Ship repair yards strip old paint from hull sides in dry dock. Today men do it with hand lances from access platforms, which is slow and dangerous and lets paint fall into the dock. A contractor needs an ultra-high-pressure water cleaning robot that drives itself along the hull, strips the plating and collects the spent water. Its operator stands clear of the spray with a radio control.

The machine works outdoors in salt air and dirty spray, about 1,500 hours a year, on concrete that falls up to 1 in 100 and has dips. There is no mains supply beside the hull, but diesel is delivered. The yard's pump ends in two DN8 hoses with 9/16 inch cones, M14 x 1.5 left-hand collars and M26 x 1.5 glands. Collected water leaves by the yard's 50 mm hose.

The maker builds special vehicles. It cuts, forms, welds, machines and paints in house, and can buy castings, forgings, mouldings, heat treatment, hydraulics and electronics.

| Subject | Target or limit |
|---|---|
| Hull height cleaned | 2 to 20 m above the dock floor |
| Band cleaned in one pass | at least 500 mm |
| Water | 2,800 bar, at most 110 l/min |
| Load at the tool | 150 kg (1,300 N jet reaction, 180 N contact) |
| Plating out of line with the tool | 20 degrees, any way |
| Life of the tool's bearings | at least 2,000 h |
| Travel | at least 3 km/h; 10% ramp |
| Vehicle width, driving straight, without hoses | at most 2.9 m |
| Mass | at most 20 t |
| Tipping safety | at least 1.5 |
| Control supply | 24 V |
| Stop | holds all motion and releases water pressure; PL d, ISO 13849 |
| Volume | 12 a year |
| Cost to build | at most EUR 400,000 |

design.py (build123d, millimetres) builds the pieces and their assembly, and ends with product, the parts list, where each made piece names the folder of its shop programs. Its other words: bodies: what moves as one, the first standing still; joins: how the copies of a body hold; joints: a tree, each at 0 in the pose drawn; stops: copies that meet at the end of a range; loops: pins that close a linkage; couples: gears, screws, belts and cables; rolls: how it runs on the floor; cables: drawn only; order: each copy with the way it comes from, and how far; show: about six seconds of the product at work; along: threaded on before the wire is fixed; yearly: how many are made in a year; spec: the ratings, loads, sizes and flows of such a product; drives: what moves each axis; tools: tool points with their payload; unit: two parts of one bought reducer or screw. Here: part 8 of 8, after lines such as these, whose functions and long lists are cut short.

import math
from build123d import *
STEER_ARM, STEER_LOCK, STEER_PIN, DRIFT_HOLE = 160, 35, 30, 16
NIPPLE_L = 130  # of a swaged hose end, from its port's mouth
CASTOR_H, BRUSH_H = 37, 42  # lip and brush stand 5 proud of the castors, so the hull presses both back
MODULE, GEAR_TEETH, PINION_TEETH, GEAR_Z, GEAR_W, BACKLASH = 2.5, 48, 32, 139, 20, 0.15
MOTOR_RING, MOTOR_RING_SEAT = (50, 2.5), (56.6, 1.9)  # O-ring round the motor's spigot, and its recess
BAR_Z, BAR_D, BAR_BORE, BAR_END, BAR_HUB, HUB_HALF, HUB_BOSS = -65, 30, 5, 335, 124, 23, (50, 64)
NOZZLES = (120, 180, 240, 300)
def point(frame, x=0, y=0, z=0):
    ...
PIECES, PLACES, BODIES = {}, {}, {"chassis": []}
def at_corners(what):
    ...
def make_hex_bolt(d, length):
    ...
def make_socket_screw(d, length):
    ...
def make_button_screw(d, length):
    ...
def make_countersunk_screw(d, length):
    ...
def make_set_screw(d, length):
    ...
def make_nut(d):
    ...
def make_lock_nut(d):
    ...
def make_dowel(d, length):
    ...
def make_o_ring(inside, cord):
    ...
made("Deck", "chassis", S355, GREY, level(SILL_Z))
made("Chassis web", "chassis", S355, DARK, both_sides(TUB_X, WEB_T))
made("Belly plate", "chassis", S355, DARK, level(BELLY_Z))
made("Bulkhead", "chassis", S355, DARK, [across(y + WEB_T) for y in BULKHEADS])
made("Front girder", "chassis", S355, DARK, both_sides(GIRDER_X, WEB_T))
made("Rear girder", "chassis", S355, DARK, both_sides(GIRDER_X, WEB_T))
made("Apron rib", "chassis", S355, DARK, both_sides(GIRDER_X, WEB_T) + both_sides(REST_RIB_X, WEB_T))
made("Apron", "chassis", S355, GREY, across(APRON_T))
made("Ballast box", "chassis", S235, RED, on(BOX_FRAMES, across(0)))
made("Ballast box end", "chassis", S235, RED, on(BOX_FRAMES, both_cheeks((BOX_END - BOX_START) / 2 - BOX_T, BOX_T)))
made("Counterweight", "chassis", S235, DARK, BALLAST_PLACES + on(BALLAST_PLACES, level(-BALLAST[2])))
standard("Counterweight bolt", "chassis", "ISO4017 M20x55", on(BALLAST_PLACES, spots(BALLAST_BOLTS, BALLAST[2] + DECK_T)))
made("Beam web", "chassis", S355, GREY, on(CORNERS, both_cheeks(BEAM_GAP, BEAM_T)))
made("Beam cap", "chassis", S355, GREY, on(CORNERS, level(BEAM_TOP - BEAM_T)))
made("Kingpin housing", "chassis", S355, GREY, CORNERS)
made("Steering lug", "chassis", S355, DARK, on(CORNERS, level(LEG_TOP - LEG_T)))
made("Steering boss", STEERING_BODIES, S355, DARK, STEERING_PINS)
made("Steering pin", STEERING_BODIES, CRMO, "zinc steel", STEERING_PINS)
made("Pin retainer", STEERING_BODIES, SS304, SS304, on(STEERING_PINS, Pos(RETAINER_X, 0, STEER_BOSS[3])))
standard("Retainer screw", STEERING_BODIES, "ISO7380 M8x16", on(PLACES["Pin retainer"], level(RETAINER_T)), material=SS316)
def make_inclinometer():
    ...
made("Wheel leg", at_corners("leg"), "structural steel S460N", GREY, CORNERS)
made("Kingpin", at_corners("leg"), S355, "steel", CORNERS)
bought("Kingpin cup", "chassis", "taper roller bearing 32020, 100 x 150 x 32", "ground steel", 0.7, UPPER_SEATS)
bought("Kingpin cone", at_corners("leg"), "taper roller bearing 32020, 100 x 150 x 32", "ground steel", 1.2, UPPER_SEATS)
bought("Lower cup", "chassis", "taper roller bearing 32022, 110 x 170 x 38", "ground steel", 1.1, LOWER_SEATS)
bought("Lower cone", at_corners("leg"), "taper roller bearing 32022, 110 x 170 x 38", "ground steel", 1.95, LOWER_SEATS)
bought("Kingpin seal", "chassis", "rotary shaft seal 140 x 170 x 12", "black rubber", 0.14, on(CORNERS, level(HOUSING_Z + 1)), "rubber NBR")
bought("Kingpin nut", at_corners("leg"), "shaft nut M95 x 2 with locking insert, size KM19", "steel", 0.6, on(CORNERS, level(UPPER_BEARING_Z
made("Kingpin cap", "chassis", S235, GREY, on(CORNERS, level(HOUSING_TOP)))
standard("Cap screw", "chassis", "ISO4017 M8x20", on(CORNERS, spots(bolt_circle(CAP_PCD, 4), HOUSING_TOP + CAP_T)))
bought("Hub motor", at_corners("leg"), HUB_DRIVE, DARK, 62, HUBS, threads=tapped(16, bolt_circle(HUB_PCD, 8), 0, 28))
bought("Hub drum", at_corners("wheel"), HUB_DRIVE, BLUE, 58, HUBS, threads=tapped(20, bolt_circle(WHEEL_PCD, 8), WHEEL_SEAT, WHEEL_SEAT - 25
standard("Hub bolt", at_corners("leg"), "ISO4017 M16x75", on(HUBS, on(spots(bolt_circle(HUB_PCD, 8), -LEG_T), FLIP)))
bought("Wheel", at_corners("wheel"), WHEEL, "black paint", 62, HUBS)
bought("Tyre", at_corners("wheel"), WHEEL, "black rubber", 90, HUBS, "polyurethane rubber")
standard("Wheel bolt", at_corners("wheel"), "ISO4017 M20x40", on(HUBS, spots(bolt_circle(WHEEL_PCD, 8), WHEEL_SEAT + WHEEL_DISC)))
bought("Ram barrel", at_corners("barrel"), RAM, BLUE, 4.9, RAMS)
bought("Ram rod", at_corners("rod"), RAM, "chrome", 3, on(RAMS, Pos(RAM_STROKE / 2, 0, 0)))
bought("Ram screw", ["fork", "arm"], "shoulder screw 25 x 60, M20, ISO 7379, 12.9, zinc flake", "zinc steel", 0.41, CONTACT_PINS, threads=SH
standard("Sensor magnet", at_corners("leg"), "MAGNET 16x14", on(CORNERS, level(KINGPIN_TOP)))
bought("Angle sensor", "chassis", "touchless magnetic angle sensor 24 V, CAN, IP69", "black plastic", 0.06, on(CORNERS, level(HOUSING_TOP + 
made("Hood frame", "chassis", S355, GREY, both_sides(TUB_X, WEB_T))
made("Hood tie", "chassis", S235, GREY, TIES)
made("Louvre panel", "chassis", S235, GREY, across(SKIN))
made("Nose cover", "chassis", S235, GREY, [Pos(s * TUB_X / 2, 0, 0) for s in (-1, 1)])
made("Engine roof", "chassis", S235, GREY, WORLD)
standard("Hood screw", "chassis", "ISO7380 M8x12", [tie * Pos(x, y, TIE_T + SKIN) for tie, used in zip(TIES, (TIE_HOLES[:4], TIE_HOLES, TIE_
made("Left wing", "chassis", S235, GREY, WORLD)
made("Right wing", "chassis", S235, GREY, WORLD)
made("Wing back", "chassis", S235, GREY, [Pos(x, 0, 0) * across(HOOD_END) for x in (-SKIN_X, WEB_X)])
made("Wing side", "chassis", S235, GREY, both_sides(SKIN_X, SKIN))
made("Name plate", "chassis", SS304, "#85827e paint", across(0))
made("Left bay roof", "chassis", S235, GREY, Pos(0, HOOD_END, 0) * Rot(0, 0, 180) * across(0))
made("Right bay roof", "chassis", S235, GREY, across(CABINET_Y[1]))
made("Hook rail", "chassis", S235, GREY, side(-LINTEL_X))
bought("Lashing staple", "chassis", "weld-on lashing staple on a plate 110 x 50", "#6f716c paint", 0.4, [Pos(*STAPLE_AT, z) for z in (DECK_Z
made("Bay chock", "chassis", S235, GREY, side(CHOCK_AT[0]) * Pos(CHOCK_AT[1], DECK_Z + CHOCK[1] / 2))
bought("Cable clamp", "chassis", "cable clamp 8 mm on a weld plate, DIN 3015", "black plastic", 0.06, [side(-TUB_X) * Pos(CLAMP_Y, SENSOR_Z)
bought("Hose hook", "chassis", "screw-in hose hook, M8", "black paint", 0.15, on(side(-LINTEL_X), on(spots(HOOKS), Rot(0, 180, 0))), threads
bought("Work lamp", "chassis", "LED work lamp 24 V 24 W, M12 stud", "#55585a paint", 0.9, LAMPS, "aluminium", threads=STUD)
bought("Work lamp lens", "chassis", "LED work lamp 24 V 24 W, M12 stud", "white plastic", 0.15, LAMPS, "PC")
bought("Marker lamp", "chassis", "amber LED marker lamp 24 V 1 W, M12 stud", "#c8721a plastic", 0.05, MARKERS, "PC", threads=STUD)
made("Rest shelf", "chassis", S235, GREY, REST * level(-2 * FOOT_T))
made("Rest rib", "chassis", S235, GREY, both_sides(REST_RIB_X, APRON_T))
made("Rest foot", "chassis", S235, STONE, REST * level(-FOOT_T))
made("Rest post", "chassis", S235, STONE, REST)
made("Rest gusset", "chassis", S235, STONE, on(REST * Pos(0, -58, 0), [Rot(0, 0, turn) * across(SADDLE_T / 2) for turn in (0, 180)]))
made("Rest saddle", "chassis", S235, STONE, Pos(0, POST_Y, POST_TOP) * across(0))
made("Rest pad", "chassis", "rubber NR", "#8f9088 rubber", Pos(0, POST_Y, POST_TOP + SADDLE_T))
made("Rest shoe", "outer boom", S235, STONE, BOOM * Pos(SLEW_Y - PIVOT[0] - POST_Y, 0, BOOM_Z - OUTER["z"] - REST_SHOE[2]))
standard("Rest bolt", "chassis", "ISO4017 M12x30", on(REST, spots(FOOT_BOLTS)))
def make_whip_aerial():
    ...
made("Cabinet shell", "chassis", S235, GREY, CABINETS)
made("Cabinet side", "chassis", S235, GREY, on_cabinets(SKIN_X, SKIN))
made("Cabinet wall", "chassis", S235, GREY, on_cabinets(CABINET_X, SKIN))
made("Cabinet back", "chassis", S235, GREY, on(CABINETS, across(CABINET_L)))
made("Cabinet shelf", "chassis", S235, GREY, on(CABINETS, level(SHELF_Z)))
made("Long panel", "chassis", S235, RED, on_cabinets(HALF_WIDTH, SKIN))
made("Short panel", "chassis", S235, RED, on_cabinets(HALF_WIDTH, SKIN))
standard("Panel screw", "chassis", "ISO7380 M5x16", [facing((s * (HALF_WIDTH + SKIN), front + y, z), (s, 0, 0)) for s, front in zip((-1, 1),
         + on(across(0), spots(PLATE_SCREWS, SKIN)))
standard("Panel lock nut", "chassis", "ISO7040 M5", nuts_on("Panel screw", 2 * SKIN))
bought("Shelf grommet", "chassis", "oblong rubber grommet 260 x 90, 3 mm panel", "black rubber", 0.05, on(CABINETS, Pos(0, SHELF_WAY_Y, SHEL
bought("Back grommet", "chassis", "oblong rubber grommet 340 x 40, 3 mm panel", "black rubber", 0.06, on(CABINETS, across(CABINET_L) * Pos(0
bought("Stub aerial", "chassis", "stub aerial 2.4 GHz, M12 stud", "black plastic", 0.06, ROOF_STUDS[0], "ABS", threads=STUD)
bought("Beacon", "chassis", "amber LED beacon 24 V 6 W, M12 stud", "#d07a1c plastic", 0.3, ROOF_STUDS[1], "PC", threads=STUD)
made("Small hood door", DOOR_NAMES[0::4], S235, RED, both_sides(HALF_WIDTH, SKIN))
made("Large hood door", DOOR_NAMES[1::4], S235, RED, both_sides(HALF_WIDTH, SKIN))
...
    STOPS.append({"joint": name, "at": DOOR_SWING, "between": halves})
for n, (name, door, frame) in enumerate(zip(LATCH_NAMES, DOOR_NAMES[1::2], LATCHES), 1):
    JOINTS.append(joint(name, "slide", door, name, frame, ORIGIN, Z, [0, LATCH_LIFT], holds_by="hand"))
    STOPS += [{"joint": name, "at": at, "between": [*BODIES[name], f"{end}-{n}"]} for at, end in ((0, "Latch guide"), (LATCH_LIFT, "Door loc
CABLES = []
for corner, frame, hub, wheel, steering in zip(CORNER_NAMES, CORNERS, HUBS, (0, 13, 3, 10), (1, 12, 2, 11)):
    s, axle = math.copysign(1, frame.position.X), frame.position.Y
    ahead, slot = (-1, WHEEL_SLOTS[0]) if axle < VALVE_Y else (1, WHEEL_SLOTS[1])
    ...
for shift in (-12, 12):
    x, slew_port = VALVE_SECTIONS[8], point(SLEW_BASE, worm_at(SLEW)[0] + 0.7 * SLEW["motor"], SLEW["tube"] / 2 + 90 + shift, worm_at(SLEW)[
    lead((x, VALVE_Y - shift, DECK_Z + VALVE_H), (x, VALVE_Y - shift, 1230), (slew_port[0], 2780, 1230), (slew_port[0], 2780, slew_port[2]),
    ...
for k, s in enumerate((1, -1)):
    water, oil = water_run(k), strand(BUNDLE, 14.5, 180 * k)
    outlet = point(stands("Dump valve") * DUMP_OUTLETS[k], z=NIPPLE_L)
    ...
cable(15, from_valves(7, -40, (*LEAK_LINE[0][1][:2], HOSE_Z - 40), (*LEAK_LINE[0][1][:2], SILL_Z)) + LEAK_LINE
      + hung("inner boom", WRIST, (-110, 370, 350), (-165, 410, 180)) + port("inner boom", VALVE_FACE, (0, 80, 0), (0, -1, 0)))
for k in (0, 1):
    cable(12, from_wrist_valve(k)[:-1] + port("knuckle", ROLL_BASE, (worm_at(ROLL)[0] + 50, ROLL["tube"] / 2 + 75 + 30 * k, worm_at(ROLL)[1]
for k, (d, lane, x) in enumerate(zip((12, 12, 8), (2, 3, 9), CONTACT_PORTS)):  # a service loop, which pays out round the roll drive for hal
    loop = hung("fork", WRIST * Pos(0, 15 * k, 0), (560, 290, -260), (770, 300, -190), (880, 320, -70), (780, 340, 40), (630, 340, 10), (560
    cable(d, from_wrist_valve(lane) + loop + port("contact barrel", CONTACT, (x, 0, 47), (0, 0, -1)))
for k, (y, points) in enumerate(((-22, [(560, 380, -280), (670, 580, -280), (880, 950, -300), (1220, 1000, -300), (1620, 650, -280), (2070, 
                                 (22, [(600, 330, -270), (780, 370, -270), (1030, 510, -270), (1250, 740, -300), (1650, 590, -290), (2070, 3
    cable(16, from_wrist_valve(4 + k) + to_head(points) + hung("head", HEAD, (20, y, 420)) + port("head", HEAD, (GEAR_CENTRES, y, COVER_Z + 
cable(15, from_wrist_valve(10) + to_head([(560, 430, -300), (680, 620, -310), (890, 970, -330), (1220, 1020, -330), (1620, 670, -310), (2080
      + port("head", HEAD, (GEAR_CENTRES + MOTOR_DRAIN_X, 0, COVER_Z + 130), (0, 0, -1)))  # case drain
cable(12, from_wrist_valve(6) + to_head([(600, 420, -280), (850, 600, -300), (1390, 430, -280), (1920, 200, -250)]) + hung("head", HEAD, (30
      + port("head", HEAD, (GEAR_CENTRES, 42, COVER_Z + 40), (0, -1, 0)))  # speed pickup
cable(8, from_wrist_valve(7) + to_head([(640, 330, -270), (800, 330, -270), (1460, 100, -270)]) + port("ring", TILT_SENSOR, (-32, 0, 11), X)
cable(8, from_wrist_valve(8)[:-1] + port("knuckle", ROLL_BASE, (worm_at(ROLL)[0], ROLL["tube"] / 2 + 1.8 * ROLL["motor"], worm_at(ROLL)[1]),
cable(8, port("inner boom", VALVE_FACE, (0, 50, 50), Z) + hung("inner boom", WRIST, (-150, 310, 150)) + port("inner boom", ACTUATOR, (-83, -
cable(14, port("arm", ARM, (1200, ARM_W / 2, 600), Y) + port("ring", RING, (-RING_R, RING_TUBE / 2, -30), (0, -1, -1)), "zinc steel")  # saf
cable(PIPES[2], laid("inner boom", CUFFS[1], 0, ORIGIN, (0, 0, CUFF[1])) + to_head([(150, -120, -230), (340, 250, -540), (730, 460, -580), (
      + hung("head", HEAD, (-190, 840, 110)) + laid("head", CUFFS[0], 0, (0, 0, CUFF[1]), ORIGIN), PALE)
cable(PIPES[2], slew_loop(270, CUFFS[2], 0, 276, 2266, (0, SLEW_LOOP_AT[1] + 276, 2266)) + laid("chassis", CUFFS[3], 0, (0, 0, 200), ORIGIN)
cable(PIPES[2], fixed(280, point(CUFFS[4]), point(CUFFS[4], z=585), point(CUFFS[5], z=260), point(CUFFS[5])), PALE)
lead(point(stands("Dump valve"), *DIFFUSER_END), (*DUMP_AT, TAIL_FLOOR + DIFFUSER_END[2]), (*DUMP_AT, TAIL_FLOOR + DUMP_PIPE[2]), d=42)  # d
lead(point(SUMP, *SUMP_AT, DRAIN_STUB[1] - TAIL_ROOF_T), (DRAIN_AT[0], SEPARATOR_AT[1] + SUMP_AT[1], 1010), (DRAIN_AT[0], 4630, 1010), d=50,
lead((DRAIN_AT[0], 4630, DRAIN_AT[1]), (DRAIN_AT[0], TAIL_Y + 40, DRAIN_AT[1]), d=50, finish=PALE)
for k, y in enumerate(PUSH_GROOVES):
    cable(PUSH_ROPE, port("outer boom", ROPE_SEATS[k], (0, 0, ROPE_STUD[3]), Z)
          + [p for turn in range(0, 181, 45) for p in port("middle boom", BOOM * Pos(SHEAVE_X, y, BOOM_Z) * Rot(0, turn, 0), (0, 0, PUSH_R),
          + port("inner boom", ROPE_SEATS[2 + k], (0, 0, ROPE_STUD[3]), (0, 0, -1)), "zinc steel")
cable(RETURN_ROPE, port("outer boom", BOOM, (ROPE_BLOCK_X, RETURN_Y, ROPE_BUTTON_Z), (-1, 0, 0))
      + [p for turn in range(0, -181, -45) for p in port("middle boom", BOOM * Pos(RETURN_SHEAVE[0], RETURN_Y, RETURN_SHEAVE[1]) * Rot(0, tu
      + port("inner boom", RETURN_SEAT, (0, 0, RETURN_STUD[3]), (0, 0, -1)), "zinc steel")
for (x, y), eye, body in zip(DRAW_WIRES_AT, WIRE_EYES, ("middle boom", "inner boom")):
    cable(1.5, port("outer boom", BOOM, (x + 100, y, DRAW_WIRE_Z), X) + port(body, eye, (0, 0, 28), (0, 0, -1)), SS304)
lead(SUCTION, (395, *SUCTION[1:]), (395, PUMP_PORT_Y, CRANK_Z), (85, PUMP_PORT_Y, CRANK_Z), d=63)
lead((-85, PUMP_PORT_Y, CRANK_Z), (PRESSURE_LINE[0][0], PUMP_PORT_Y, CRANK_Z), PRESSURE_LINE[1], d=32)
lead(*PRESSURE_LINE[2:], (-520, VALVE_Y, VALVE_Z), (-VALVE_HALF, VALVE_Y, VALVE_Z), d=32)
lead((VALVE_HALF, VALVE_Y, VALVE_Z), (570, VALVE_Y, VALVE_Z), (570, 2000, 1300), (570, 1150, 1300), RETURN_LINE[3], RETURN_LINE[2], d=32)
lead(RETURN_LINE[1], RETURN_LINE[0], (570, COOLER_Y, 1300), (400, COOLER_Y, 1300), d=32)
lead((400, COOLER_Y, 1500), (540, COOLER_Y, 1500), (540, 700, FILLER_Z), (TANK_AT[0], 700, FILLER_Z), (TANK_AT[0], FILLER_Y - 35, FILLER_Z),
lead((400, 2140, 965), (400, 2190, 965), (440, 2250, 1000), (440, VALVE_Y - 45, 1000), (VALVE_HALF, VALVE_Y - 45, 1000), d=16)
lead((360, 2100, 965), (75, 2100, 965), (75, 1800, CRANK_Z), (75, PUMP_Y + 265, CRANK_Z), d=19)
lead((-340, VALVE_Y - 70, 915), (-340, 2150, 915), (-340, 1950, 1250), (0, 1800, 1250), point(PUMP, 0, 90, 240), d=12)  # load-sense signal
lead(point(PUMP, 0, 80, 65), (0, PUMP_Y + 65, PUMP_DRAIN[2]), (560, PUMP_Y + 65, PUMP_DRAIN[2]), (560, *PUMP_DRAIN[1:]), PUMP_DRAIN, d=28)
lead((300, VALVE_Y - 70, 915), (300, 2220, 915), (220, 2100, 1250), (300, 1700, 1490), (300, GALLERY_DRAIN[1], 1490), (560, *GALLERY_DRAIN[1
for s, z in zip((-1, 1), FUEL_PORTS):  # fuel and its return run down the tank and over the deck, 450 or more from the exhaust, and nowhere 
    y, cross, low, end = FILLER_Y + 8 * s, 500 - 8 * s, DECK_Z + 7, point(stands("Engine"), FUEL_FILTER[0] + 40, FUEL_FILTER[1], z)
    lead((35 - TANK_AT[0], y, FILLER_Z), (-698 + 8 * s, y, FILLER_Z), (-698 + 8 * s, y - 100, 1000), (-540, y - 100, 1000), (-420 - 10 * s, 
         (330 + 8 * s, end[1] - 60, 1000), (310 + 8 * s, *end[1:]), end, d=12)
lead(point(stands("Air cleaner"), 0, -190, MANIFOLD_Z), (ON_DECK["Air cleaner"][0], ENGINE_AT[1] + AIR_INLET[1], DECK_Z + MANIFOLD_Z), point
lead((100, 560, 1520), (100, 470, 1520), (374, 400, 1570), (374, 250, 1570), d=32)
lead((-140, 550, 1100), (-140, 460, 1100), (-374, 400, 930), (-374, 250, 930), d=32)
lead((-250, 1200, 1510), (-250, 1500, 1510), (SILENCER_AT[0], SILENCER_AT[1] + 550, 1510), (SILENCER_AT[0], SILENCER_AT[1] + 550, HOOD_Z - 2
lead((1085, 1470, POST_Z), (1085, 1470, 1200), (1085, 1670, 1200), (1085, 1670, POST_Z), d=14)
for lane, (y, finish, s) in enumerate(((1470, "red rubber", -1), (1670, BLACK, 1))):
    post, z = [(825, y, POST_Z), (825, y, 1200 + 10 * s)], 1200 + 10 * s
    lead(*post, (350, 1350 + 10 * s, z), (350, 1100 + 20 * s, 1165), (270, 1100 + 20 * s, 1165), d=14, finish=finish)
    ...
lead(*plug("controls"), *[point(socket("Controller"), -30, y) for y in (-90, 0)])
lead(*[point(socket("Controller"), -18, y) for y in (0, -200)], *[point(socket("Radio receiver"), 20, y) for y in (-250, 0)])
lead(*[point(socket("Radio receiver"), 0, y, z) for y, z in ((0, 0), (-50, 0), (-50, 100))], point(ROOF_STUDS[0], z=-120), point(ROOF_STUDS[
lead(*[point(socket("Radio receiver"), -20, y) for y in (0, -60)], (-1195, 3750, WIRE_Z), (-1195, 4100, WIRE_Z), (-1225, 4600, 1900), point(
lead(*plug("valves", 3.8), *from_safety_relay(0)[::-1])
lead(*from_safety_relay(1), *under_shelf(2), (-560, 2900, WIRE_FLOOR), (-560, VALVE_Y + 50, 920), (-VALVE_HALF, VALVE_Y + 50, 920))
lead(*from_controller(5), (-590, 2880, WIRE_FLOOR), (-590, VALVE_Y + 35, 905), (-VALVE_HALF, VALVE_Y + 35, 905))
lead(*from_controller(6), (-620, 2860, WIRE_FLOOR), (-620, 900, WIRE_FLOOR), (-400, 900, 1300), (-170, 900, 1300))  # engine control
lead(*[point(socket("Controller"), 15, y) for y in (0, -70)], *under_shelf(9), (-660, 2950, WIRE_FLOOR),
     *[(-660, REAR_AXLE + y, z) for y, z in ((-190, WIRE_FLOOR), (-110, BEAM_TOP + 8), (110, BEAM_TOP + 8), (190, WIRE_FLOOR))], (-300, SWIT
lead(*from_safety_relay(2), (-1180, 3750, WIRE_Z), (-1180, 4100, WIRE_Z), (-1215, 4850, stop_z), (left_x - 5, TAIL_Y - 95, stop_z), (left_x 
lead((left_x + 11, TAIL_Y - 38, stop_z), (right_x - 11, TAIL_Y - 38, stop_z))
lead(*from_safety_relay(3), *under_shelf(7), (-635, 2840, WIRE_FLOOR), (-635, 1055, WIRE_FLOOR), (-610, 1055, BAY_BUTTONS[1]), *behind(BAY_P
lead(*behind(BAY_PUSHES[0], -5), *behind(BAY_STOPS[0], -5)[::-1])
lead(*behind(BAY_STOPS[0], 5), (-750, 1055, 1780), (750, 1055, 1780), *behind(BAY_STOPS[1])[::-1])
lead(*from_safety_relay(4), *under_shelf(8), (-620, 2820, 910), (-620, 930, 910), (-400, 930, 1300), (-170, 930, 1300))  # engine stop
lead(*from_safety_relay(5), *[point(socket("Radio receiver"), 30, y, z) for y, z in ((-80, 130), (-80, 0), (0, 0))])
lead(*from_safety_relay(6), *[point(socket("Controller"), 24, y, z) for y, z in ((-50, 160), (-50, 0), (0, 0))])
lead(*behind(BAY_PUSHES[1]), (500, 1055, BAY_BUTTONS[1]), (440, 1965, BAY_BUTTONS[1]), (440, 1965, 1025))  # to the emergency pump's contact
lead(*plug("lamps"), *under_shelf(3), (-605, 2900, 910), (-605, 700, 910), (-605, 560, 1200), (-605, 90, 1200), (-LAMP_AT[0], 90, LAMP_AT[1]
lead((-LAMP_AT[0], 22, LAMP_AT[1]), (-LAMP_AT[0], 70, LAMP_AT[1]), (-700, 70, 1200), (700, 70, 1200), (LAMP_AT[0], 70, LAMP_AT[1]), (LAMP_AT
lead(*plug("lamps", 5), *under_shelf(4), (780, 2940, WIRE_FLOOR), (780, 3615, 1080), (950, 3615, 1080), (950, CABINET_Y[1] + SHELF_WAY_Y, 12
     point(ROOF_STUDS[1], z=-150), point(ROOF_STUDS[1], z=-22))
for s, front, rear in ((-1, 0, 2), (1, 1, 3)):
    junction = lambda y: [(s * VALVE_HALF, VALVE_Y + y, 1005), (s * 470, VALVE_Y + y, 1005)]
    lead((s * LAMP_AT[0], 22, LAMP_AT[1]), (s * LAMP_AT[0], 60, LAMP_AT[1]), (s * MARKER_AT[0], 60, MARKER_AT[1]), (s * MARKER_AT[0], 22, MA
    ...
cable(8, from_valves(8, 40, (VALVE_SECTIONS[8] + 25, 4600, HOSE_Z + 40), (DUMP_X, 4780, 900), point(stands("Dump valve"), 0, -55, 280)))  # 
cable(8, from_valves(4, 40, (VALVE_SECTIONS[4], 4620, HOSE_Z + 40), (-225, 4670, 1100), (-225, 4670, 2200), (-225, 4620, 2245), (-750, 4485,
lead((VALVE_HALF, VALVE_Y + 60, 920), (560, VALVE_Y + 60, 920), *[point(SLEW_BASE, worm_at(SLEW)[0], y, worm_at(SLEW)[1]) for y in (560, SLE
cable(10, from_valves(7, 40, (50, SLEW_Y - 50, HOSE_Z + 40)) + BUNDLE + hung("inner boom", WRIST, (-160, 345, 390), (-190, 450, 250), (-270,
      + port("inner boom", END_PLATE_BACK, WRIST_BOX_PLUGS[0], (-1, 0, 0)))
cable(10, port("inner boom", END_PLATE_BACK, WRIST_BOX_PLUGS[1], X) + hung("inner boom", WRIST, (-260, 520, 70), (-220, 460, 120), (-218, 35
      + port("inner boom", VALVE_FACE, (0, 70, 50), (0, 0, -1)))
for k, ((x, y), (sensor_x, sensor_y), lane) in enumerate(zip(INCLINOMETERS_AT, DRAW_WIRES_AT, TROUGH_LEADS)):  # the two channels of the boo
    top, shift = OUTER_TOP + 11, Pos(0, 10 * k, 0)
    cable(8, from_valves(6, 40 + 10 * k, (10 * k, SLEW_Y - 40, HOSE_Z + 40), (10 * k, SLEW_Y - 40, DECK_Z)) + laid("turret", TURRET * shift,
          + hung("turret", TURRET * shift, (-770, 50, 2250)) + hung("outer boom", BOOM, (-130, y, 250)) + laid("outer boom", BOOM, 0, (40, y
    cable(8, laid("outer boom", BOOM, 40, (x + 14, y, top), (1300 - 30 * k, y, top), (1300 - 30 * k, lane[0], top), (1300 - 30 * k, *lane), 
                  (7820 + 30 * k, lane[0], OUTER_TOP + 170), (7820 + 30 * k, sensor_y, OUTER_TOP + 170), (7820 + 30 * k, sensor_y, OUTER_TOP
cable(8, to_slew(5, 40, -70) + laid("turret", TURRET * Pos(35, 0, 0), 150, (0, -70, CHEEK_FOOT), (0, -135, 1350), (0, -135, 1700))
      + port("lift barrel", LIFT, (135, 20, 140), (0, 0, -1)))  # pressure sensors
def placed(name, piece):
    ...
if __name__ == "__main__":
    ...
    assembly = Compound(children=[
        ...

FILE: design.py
        *placed("Basket wall", make_basket_wall()),  # Basket wall
        *placed("Basket floor", make_basket_floor()),  # Basket floor
        *placed("Basket bar", make_basket_bar()),  # Basket bar
        *placed("Dump pipe", make_dump_pipe()),  # Dump pipe
        *placed("Roof grommet", make_roof_grommet()),  # Roof grommet
        *placed("Swirl elbow", make_swirl_elbow()),  # Swirl elbow
        *placed("Demister", make_demister()),  # Demister
        *placed("Level switch", make_level_switch()),  # Level switch
        *placed("Separator elbow", make_separator_elbow()),  # Separator elbow
        *placed("Separator bolt", make_hex_bolt(6, 20)),  # Separator bolt
        *placed("Drain pump", make_drain_pump()),  # Drain pump
        *placed("Blower", make_blower()),  # Blower
        *placed("Dump valve", make_dump_valve()),  # Dump valve
        *placed("Hose anchor", make_hose_anchor()),  # Hose anchor
        *placed("Stop button", make_stop_button()),  # Stop button
        *placed("Push button", make_push_button()),  # Push button
        *placed("Panel nut", make_panel_nut()),  # Panel nut
        *placed("Whip aerial", make_whip_aerial()),  # Whip aerial
        *placed("Stud nut", make_nut(12)),  # Stud nut
        *placed("Engine", make_engine()),  # Engine
        *placed("Air cleaner", make_air_cleaner()),  # Air cleaner
        *placed("Oil pump", make_oil_pump()),  # Oil pump
        *placed("Pump bolt", make_socket_screw(12, 40)),  # Pump bolt
        *placed("Cooler", make_cooler()),  # Cooler
        *placed("Air baffle", make_air_baffle()),  # Air baffle
        *placed("Baffle screw", make_hex_bolt(8, 16)),  # Baffle screw
        *placed("Pressure filter", make_pressure_filter()),  # Pressure filter
        *placed("Return filter", make_return_filter()),  # Return filter
        *placed("Valve block", make_valve_block()),  # Valve block
        *placed("Auxiliary pump", make_auxiliary_pump()),  # Auxiliary pump
        *placed("Battery pack", make_battery_pack()),  # Battery pack
        *placed("Battery fuse", make_battery_fuse()),  # Battery fuse
        *placed("Silencer", make_silencer()),  # Silencer
        *placed("Silencer screw", make_socket_screw(6, 16)),  # Silencer screw
        *placed("Silencer nut", make_lock_nut(6)),  # Silencer nut
        *placed("Tank shell", make_tank_shell()),  # Tank shell
        *placed("Tank front", make_tank_front()),  # Tank front
        *placed("Tank side", make_tank_side()),  # Tank side
        *placed("Outlet side", make_outlet_side()),  # Outlet side
        *placed("Tank outlet", make_tank_outlet()),  # Tank outlet
        *placed("Leak port", make_leak_port()),  # Leak port
        *placed("Tank cover", make_tank_cover()),  # Tank cover
        *placed("Tank drain", make_tank_drain()),  # Tank drain
        *placed("Tank floor", make_tank_floor()),  # Tank floor
        *placed("Tank filler", make_tank_filler()),  # Tank filler
        *placed("Foot bolt", make_hex_bolt(12, 30)),  # Foot bolt
        *placed("Floor bolt", make_hex_bolt(12, 25)),  # Floor bolt
        *placed("Controller", make_controller()),  # Controller
        *placed("Radio receiver", make_radio_receiver()),  # Radio receiver
        *placed("Safety relay", make_safety_relay()),  # Safety relay
        *placed("Control screw", make_socket_screw(5, 16)),  # Control screw
        *placed("Control nut", make_lock_nut(5)),  # Control nut
        *placed("Relay board", make_relay_board()),  # Relay board
        *placed("Board standoff", make_board_standoff()),  # Board standoff
        *placed("Standoff nut", make_lock_nut(4)),  # Standoff nut
        *placed("Board screw", make_socket_screw(4, 8)),  # Board screw
        *placed("Slew seat", make_slew_seat()),  # Slew seat
        *placed("Slew housing", make_slew_housing()),  # Slew housing
        *placed("Slew wheel", make_slew_wheel()),  # Slew wheel
        *placed("Slew worm", make_slew_worm()),  # Slew worm
        *placed("Slew motor", make_slew_motor()),  # Slew motor
        *placed("Slew bolt", make_socket_screw(20, 70)),  # Slew bolt
        *placed("Turret base", make_turret_base()),  # Turret base
        *placed("Turret bolt", make_socket_screw(20, 75)),  # Turret bolt
        *placed("Turret cheek", make_turret_cheek()),  # Turret cheek
        *placed("Turret wall", make_turret_wall()),  # Turret wall
        *placed("Sector vane", make_sector_vane()),  # Sector vane
        *placed("Switch post", make_switch_post()),  # Switch post
        *placed("Sector switch", make_sector_switch()),  # Sector switch
        *placed("Switch screw", make_socket_screw(5, 50)),  # Switch screw
        *placed("Foot pin", make_foot_pin()),  # Foot pin
        *placed("Lift housing", make_lift_housing()),  # Lift housing
        *placed("Lift bush", make_lift_bush()),  # Lift bush
        *placed("Lift housing bolt", make_hex_bolt(12, 45)),  # Lift housing bolt
        *placed("Lift pin", make_lift_pin()),  # Lift pin
        *placed("Contact pin", make_contact_pin()),  # Contact pin
        *placed("Sheave pin", make_sheave_pin()),  # Sheave pin
        *placed("Keeper", make_keeper()),  # Keeper
        *placed("Keeper bolt", make_hex_bolt(10, 20)),  # Keeper bolt
        *placed("Lift barrel", make_lift_barrel()),  # Lift barrel
        *placed("Lift rod", make_lift_rod()),  # Lift rod
        *placed("Outer belly", make_outer_belly()),  # Outer belly
        *placed("Outer back", make_outer_back()),  # Outer back
        *placed("Outer web", make_outer_web()),  # Outer web
        *placed("Outer collar", make_outer_collar()),  # Outer collar
        *placed("Middle flange", make_middle_flange()),  # Middle flange
        *placed("Middle web", make_middle_web()),  # Middle web
        *placed("Middle collar", make_middle_collar()),  # Middle collar
        *placed("Inner flange", make_inner_flange()),  # Inner flange
        *placed("Inner web", make_inner_web()),  # Inner web
        *placed("Inner end plate", make_inner_end_plate()),  # Inner end plate
        *placed("Mouth pad", make_mouth_pad()),  # Mouth pad
        *placed("Pad insert", make_pad_insert()),  # Pad insert
        *placed("Outer pad keeper", make_outer_pad_keeper()),  # Outer pad keeper
        *placed("Middle pad keeper", make_middle_pad_keeper()),  # Middle pad keeper
        *placed("Pad keeper bolt", make_hex_bolt(8, 20)),  # Pad keeper bolt
        *placed("Tail pad", make_tail_pad()),  # Tail pad
        *placed("Pad shim", make_pad_shim()),  # Pad shim
        *placed("Mouth pad bolt", make_hex_bolt(12, 25)),  # Mouth pad bolt
        *placed("Short pad bolt", make_hex_bolt(12, 22)),  # Short pad bolt
        *placed("Boom stop", make_boom_stop()),  # Boom stop
        *placed("Tail pad screw", make_countersunk_screw(8, 25)),  # Tail pad screw
        *placed("Foot boss", make_foot_boss()),  # Foot boss
        *placed("Foot bush", make_foot_bush()),  # Foot bush
        *placed("Anchor boss", make_anchor_boss()),  # Anchor boss
        *placed("Anchor pin", make_anchor_pin()),  # Anchor pin
        *placed("Anchor set screw", make_set_screw(12, 30)),  # Anchor set screw
        *placed("Lift doubler", make_lift_doubler()),  # Lift doubler
        *placed("Lift lug", make_lift_lug()),  # Lift lug
        *placed("Lift rib", make_lift_rib()),  # Lift rib
        *placed("Telescope barrel", make_telescope_barrel()),  # Telescope barrel
        *placed("Telescope rod", make_telescope_rod()),  # Telescope rod
        *placed("Block bolt", make_hex_bolt(20, 40)),  # Block bolt
        *placed("Push sheave", make_push_sheave()),  # Push sheave
        *placed("Return sheave", make_return_sheave()),  # Return sheave
        *placed("Push bush", make_push_bush()),  # Push bush
        *placed("Small bush", make_small_bush()),  # Small bush
        *placed("Return sheave screw", make_return_sheave_screw()),  # Return sheave screw
        *placed("Sheave lug", make_sheave_lug()),  # Sheave lug
        *placed("Sheave cheek", make_sheave_cheek()),  # Sheave cheek
        *placed("Rope keeper", make_socket_screw(8, 65)),  # Rope keeper
        *placed("Keeper spacer", make_keeper_spacer()),  # Keeper spacer
        *placed("Rope anchor", make_rope_anchor()),  # Rope anchor
        *placed("Rope stud", make_rope_stud()),  # Rope stud
        *placed("Rope nut", make_nut(16)),  # Rope nut
        *placed("Rope lug", make_rope_lug()),  # Rope lug
        *placed("Rope lug bolt", make_hex_bolt(12, 30)),  # Rope lug bolt
        *placed("Return lug", make_return_lug()),  # Return lug
        *placed("Return stud", make_return_stud()),  # Return stud
        *placed("Return nut", make_nut(12)),  # Return nut
        *placed("Rope block", make_rope_block()),  # Rope block
        *placed("Rope button", make_rope_button()),  # Rope button
        *placed("Rope block bolt", make_hex_bolt(12, 25)),  # Rope block bolt
        *placed("Inclinometer", make_inclinometer()),  # Inclinometer
        *placed("Sensor screw", make_socket_screw(4, 12)),  # Sensor screw
        *placed("Draw wire sensor", make_draw_wire_sensor()),  # Draw wire sensor
        *placed("Draw wire screw", make_socket_screw(8, 16)),  # Draw wire screw
        *placed("Wire eye", make_wire_eye()),  # Wire eye
        *placed("Outer pipe", make_outer_pipe()),  # Outer pipe
        *placed("Middle pipe", make_middle_pipe()),  # Middle pipe
        *placed("Inner pipe", make_inner_pipe()),  # Inner pipe
        *placed("Pipe flange", make_pipe_flange()),  # Pipe flange
        *placed("Hose tail", make_hose_tail()),  # Hose tail
        *placed("Outer gland", make_outer_gland()),  # Outer gland
        *placed("Middle gland", make_middle_gland()),  # Middle gland
        *placed("Outer wiper", make_outer_wiper()),  # Outer wiper
        *placed("Middle wiper", make_middle_wiper()),  # Middle wiper
        *placed("Gland flange", make_gland_flange()),  # Gland flange
        *placed("Middle cushion", make_middle_cushion()),  # Middle cushion
        *placed("Inner cushion", make_inner_cushion()),  # Inner cushion
        *placed("Middle pipe collar", make_middle_pipe_collar()),  # Middle pipe collar
        *placed("Inner pipe collar", make_inner_pipe_collar()),  # Inner pipe collar
        *placed("Gland sleeve", make_gland_sleeve()),  # Gland sleeve
        *placed("Gland screw", make_socket_screw(6, 25)),  # Gland screw
        *placed("Hose duct", make_hose_duct()),  # Hose duct
        *placed("Pipe bracket", make_pipe_bracket()),  # Pipe bracket
        *placed("Trough bracket", make_trough_bracket()),  # Trough bracket

        *placed("Lower trough", make_lower_trough()),  # Lower trough
        *placed("Upper trough", make_upper_trough()),  # Upper trough
        *placed("Hose chain", make_hose_chain()),  # Hose chain
        *placed("Chain screw", make_socket_screw(6, 20)),  # Chain screw
        *placed("Chain nut", make_lock_nut(6)),  # Chain nut
        *placed("Tow tube", make_tow_tube()),  # Tow tube
        *placed("Tow link", make_tow_link()),  # Tow link
        *placed("Union shelf", make_union_shelf()),  # Union shelf
        *placed("Chain end", make_chain_end()),  # Chain end
        *placed("Tow screw", make_button_screw(8, 10)),  # Tow screw
        *placed("Hose guard", make_hose_guard()),  # Hose guard
        *placed("Coupling clamp", make_coupling_clamp()),  # Coupling clamp
        *placed("Hose coupling", make_hose_coupling()),  # Hose coupling
        *placed("Hose cuff", make_hose_cuff()),  # Hose cuff
        *placed("Hose clamp", make_hose_clamp()),  # Hose clamp
        *placed("Chain guide", make_chain_guide()),  # Chain guide
        *placed("Guide rest", make_guide_rest()),  # Guide rest
        *placed("Guide pad", make_guide_pad()),  # Guide pad
        *placed("Guide pad screw", make_socket_screw(6, 55)),  # Guide pad screw
        *placed("Guide pad lock nut", make_lock_nut(6)),  # Guide pad lock nut
        *placed("Bearing cheek", make_bearing_cheek()),  # Bearing cheek
        *placed("Actuator cheek", make_actuator_cheek()),  # Actuator cheek
        *placed("Wrist bush", make_wrist_bush()),  # Wrist bush
        *placed("Pitch case", make_pitch_case()),  # Pitch case
        *placed("Pitch shaft", make_pitch_shaft()),  # Pitch shaft
        *placed("Actuator screw", make_socket_screw(12, 40)),  # Actuator screw
        *placed("Wrist valve", make_wrist_valve()),  # Wrist valve
        *placed("Wrist valve screw", make_socket_screw(8, 65)),  # Wrist valve screw
        *placed("Wrist box", make_wrist_box()),  # Wrist box
        *placed("Wrist box screw", make_socket_screw(8, 25)),  # Wrist box screw
        *placed("Knuckle hub", make_knuckle_hub()),  # Knuckle hub
        *placed("Knuckle side", make_knuckle_side()),  # Knuckle side
        *placed("Knuckle web", make_knuckle_web()),  # Knuckle web
        *placed("Roll flange", make_roll_flange()),  # Roll flange
        *placed("Roll housing", make_roll_housing()),  # Roll housing
        *placed("Roll wheel", make_roll_wheel()),  # Roll wheel
        *placed("Roll worm", make_roll_worm()),  # Roll worm
        *placed("Roll motor", make_roll_motor()),  # Roll motor
        *placed("Roll screw", make_socket_screw(12, 50)),  # Roll screw
        *placed("Fork base", make_fork_base()),  # Fork base
        *placed("Fork screw", make_socket_screw(12, 40)),  # Fork screw
        *placed("Fork cheek", make_fork_cheek()),  # Fork cheek
        *placed("Fork lug", make_fork_lug()),  # Fork lug
        *placed("Arm lug", make_arm_lug()),  # Arm lug
        *placed("Arm pad", make_arm_pad()),  # Arm pad
        *placed("Contact barrel", make_contact_barrel()),  # Contact barrel
        *placed("Contact rod", make_contact_rod()),  # Contact rod
        *placed("Clevis nut", make_lock_nut(20)),  # Clevis nut
        *placed("Arm side", make_arm_side()),  # Arm side
        *placed("Arm belly", make_arm_belly()),  # Arm belly
        *placed("Arm back", make_arm_back()),  # Arm back
        *placed("Arm cap", make_arm_cap()),  # Arm cap
        *placed("Arm boss", make_arm_boss()),  # Arm boss
        *placed("Arm bush", make_arm_bush()),  # Arm bush
        *placed("Tip boss", make_tip_boss()),  # Tip boss
        *placed("Tip bush", make_tip_bush()),  # Tip bush
        *placed("Ring middle", make_ring_middle()),  # Ring middle
        *placed("Ring diagonal", make_ring_diagonal()),  # Ring diagonal
        *placed("Ring end", make_ring_end()),  # Ring end
        *placed("Ring cap", make_ring_cap()),  # Ring cap
        *placed("Stop peg", make_stop_peg()),  # Stop peg
        *placed("Ring axle", make_ring_axle()),  # Ring axle
        *placed("Axle washer", make_axle_washer()),  # Axle washer
        *placed("Axle cap", make_axle_cap()),  # Axle cap
        *placed("Axle bolt", make_hex_bolt(16, 35)),  # Axle bolt
        *placed("Trunnion boss", make_trunnion_boss()),  # Trunnion boss
        *placed("Trunnion race", make_trunnion_race()),  # Trunnion race
        *placed("Trunnion ball", make_trunnion_ball()),  # Trunnion ball
        *placed("Trunnion washer", make_trunnion_washer()),  # Trunnion washer
        *placed("Trunnion screw", make_trunnion_screw()),  # Trunnion screw
        *placed("Trunnion pad", make_trunnion_pad()),  # Trunnion pad
        *placed("Shroud drum", make_shroud_drum()),  # Shroud drum
        *placed("Shroud lid", make_shroud_lid()),  # Shroud lid
        *placed("Lid rib", make_lid_rib()),  # Lid rib
        *placed("Shroud face", make_shroud_face()),  # Shroud face
        *placed("Splash guard", make_splash_guard()),  # Splash guard
        *placed("Suction outlet", make_suction_outlet()),  # Suction outlet
        *placed("Lip cushion", make_lip_cushion()),  # Lip cushion
        *placed("Sealing lip", make_sealing_lip()),  # Sealing lip
        *placed("Lip sleeve", make_lip_sleeve()),  # Lip sleeve
        *placed("Lip screw", make_countersunk_screw(8, 55)),  # Lip screw
        *placed("Lip nut", make_lip_nut()),  # Lip nut
        *placed("Brush ring", make_brush_ring()),  # Brush ring
        *placed("Brush screw", make_button_screw(5, 8)),  # Brush screw
        *placed("Ball castor", make_ball_castor()),  # Ball castor
        *placed("Castor nut", make_lock_nut(8)),  # Castor nut
        *placed("Drive seat", make_drive_seat()),  # Drive seat
        *placed("Gear case", make_gear_case()),  # Gear case
        *placed("Case gasket", make_case_gasket()),  # Case gasket
        *placed("Oil plug", make_oil_plug()),  # Oil plug
        *placed("Vent plug", make_vent_plug()),  # Vent plug
        *placed("Gear cover", make_gear_cover()),  # Gear cover
        *placed("Case dowel", make_dowel(6, 16)),  # Case dowel
        *placed("Case screw", make_socket_screw(8, 100)),  # Case screw
        *placed("Spindle", make_spindle()),  # Spindle
        *placed("Gear key", make_gear_key()),  # Gear key
        *placed("Spindle gear", make_spindle_gear()),  # Spindle gear
        *placed("Motor pinion", make_motor_pinion()),  # Motor pinion
        *placed("Pinion washer", make_pinion_washer()),  # Pinion washer
        *placed("Pinion bolt", make_hex_bolt(6, 16)),  # Pinion bolt
        *placed("Spin motor", make_spin_motor()),  # Spin motor
        *placed("Spin shaft", make_spin_shaft()),  # Spin shaft
        *placed("Motor screw", make_socket_screw(10, 30)),  # Motor screw
        *placed("Motor ring", make_o_ring(*MOTOR_RING)),  # Motor ring
        *placed("Thrust outer ring", make_thrust_outer_ring()),  # Thrust outer ring
        *placed("Thrust inner ring", make_thrust_inner_ring()),  # Thrust inner ring
        *placed("Top bearing outer", make_top_bearing_outer()),  # Top bearing outer
        *placed("Top bearing inner", make_top_bearing_inner()),  # Top bearing inner
        *placed("Bearing shim", make_bearing_shim()),  # Bearing shim
        *placed("Shaft seal", make_shaft_seal()),  # Shaft seal
        *placed("Swivel body", make_swivel_body()),  # Swivel body
        *placed("Spigot ring", make_o_ring(36, 2.5)),  # Spigot ring
        *placed("Stem seal", make_stem_seal()),  # Stem seal
        *placed("Swivel screw", make_socket_screw(12, 140)),  # Swivel screw
        *placed("Backup disc", make_backup_disc()),  # Backup disc
        *placed("Heel ring", make_heel_ring()),  # Heel ring
        *placed("Pressure seal", make_pressure_seal()),  # Pressure seal
        *placed("Seal energiser", make_o_ring(13, 2)),  # Seal energiser
        *placed("Seal housing", make_seal_housing()),  # Seal housing
        *placed("Hose nipple", make_hose_nipple()),  # Hose nipple
        *placed("Hose collar", make_hose_collar()),  # Hose collar
        *placed("Hose gland", make_hose_gland()),  # Hose gland
        *placed("Whip eye", make_whip_eye()),  # Whip eye
        *placed("Bar hub", make_bar_hub()),  # Bar hub
        *placed("Spray arm", make_spray_arm()),  # Spray arm
        *placed("Arm collar", make_arm_collar()),  # Arm collar
        *placed("Arm gland", make_arm_gland()),  # Arm gland
        *placed("Hub set screw", make_set_screw(8, 16)),  # Hub set screw
        *placed("Nozzle", make_nozzle()),  # Nozzle
        *placed("Bar plug", make_bar_plug()),  # Bar plug
    ])

product = {
    "name": "Ultra-high-pressure water cleaning robot, wheeled hull-side carrier",
    "yearly": 12,
    "pieces": PIECES,
    "bodies": BODIES,
    "joins": JOINS,
    "joints": JOINTS,
    "loops": LOOPS,
    "stops": STOPS,
    "drives": DRIVES,
    "couples": [
        {"follows": "second stage", "drive": "telescope", "ratio": 1, "cable": True},
        {"follows": "slew worm", "drive": "slew", "ratio": 104, "between": ["Slew worm-1", "Slew wheel-1"], "unit": True},
        {"follows": "roll worm", "drive": "wrist roll", "ratio": 85, "between": ["Roll worm-1", "Roll wheel-1"], "unit": True},
        {"follows": "pinion", "drive": "spray bar", "ratio": -GEAR_TEETH / PINION_TEETH, "between": ["Motor pinion-1", "Spindle gear-1"]},
    ],
    "rolls": {"along": FRONT, "wheels": [[wheel, f"Tyre-{n}"] for n, wheel in enumerate(at_corners("wheel"), 1)]},
    "tools": [{"on": "Shroud face-1", "at": point(FACE, z=CASTOR_H), "payload_kg": 150}],  # 1,300 N from the jets and 180 N of contact force
    "cables": CABLES,
    "order": ORDER,
    "show": [
        {"move": {**dict.fromkeys(at_corners("steering"), STEER_LOCK), "lift": -14, "wrist pitch": 25, "contact": -4}, "seconds": 1.2},
        {"move": {**dict.fromkeys(at_corners("steering"), 0), "slew": -15, "wrist roll": 15, "contact": 5, "gimbal yaw": -9, "gimbal tilt": 9, "spray bar": 720}, "seconds": 1.2},
        {"move": {"roll": 1500, "spray bar": 2160}, "seconds": 1.5, "steady": True},
        {"move": {"telescope": 300, "spray bar": 2880}, "seconds": 0.8},
        {"move": {"roll": 0, "spray bar": 4320}, "seconds": 1.5, "steady": True},
    ],
    "spec": {
        "grams": 17_000_000,
        "volts": 24,
        "flows": [{"of": "water", "bar": 2800, "in": point(HOSE_ENDS[0], z=NIPPLE_L - 5), "out": point(SPRAY_ARMS[0], BAR_D / 2, 0, NOZZLES[-1]), "bore": 2}],
    },
}
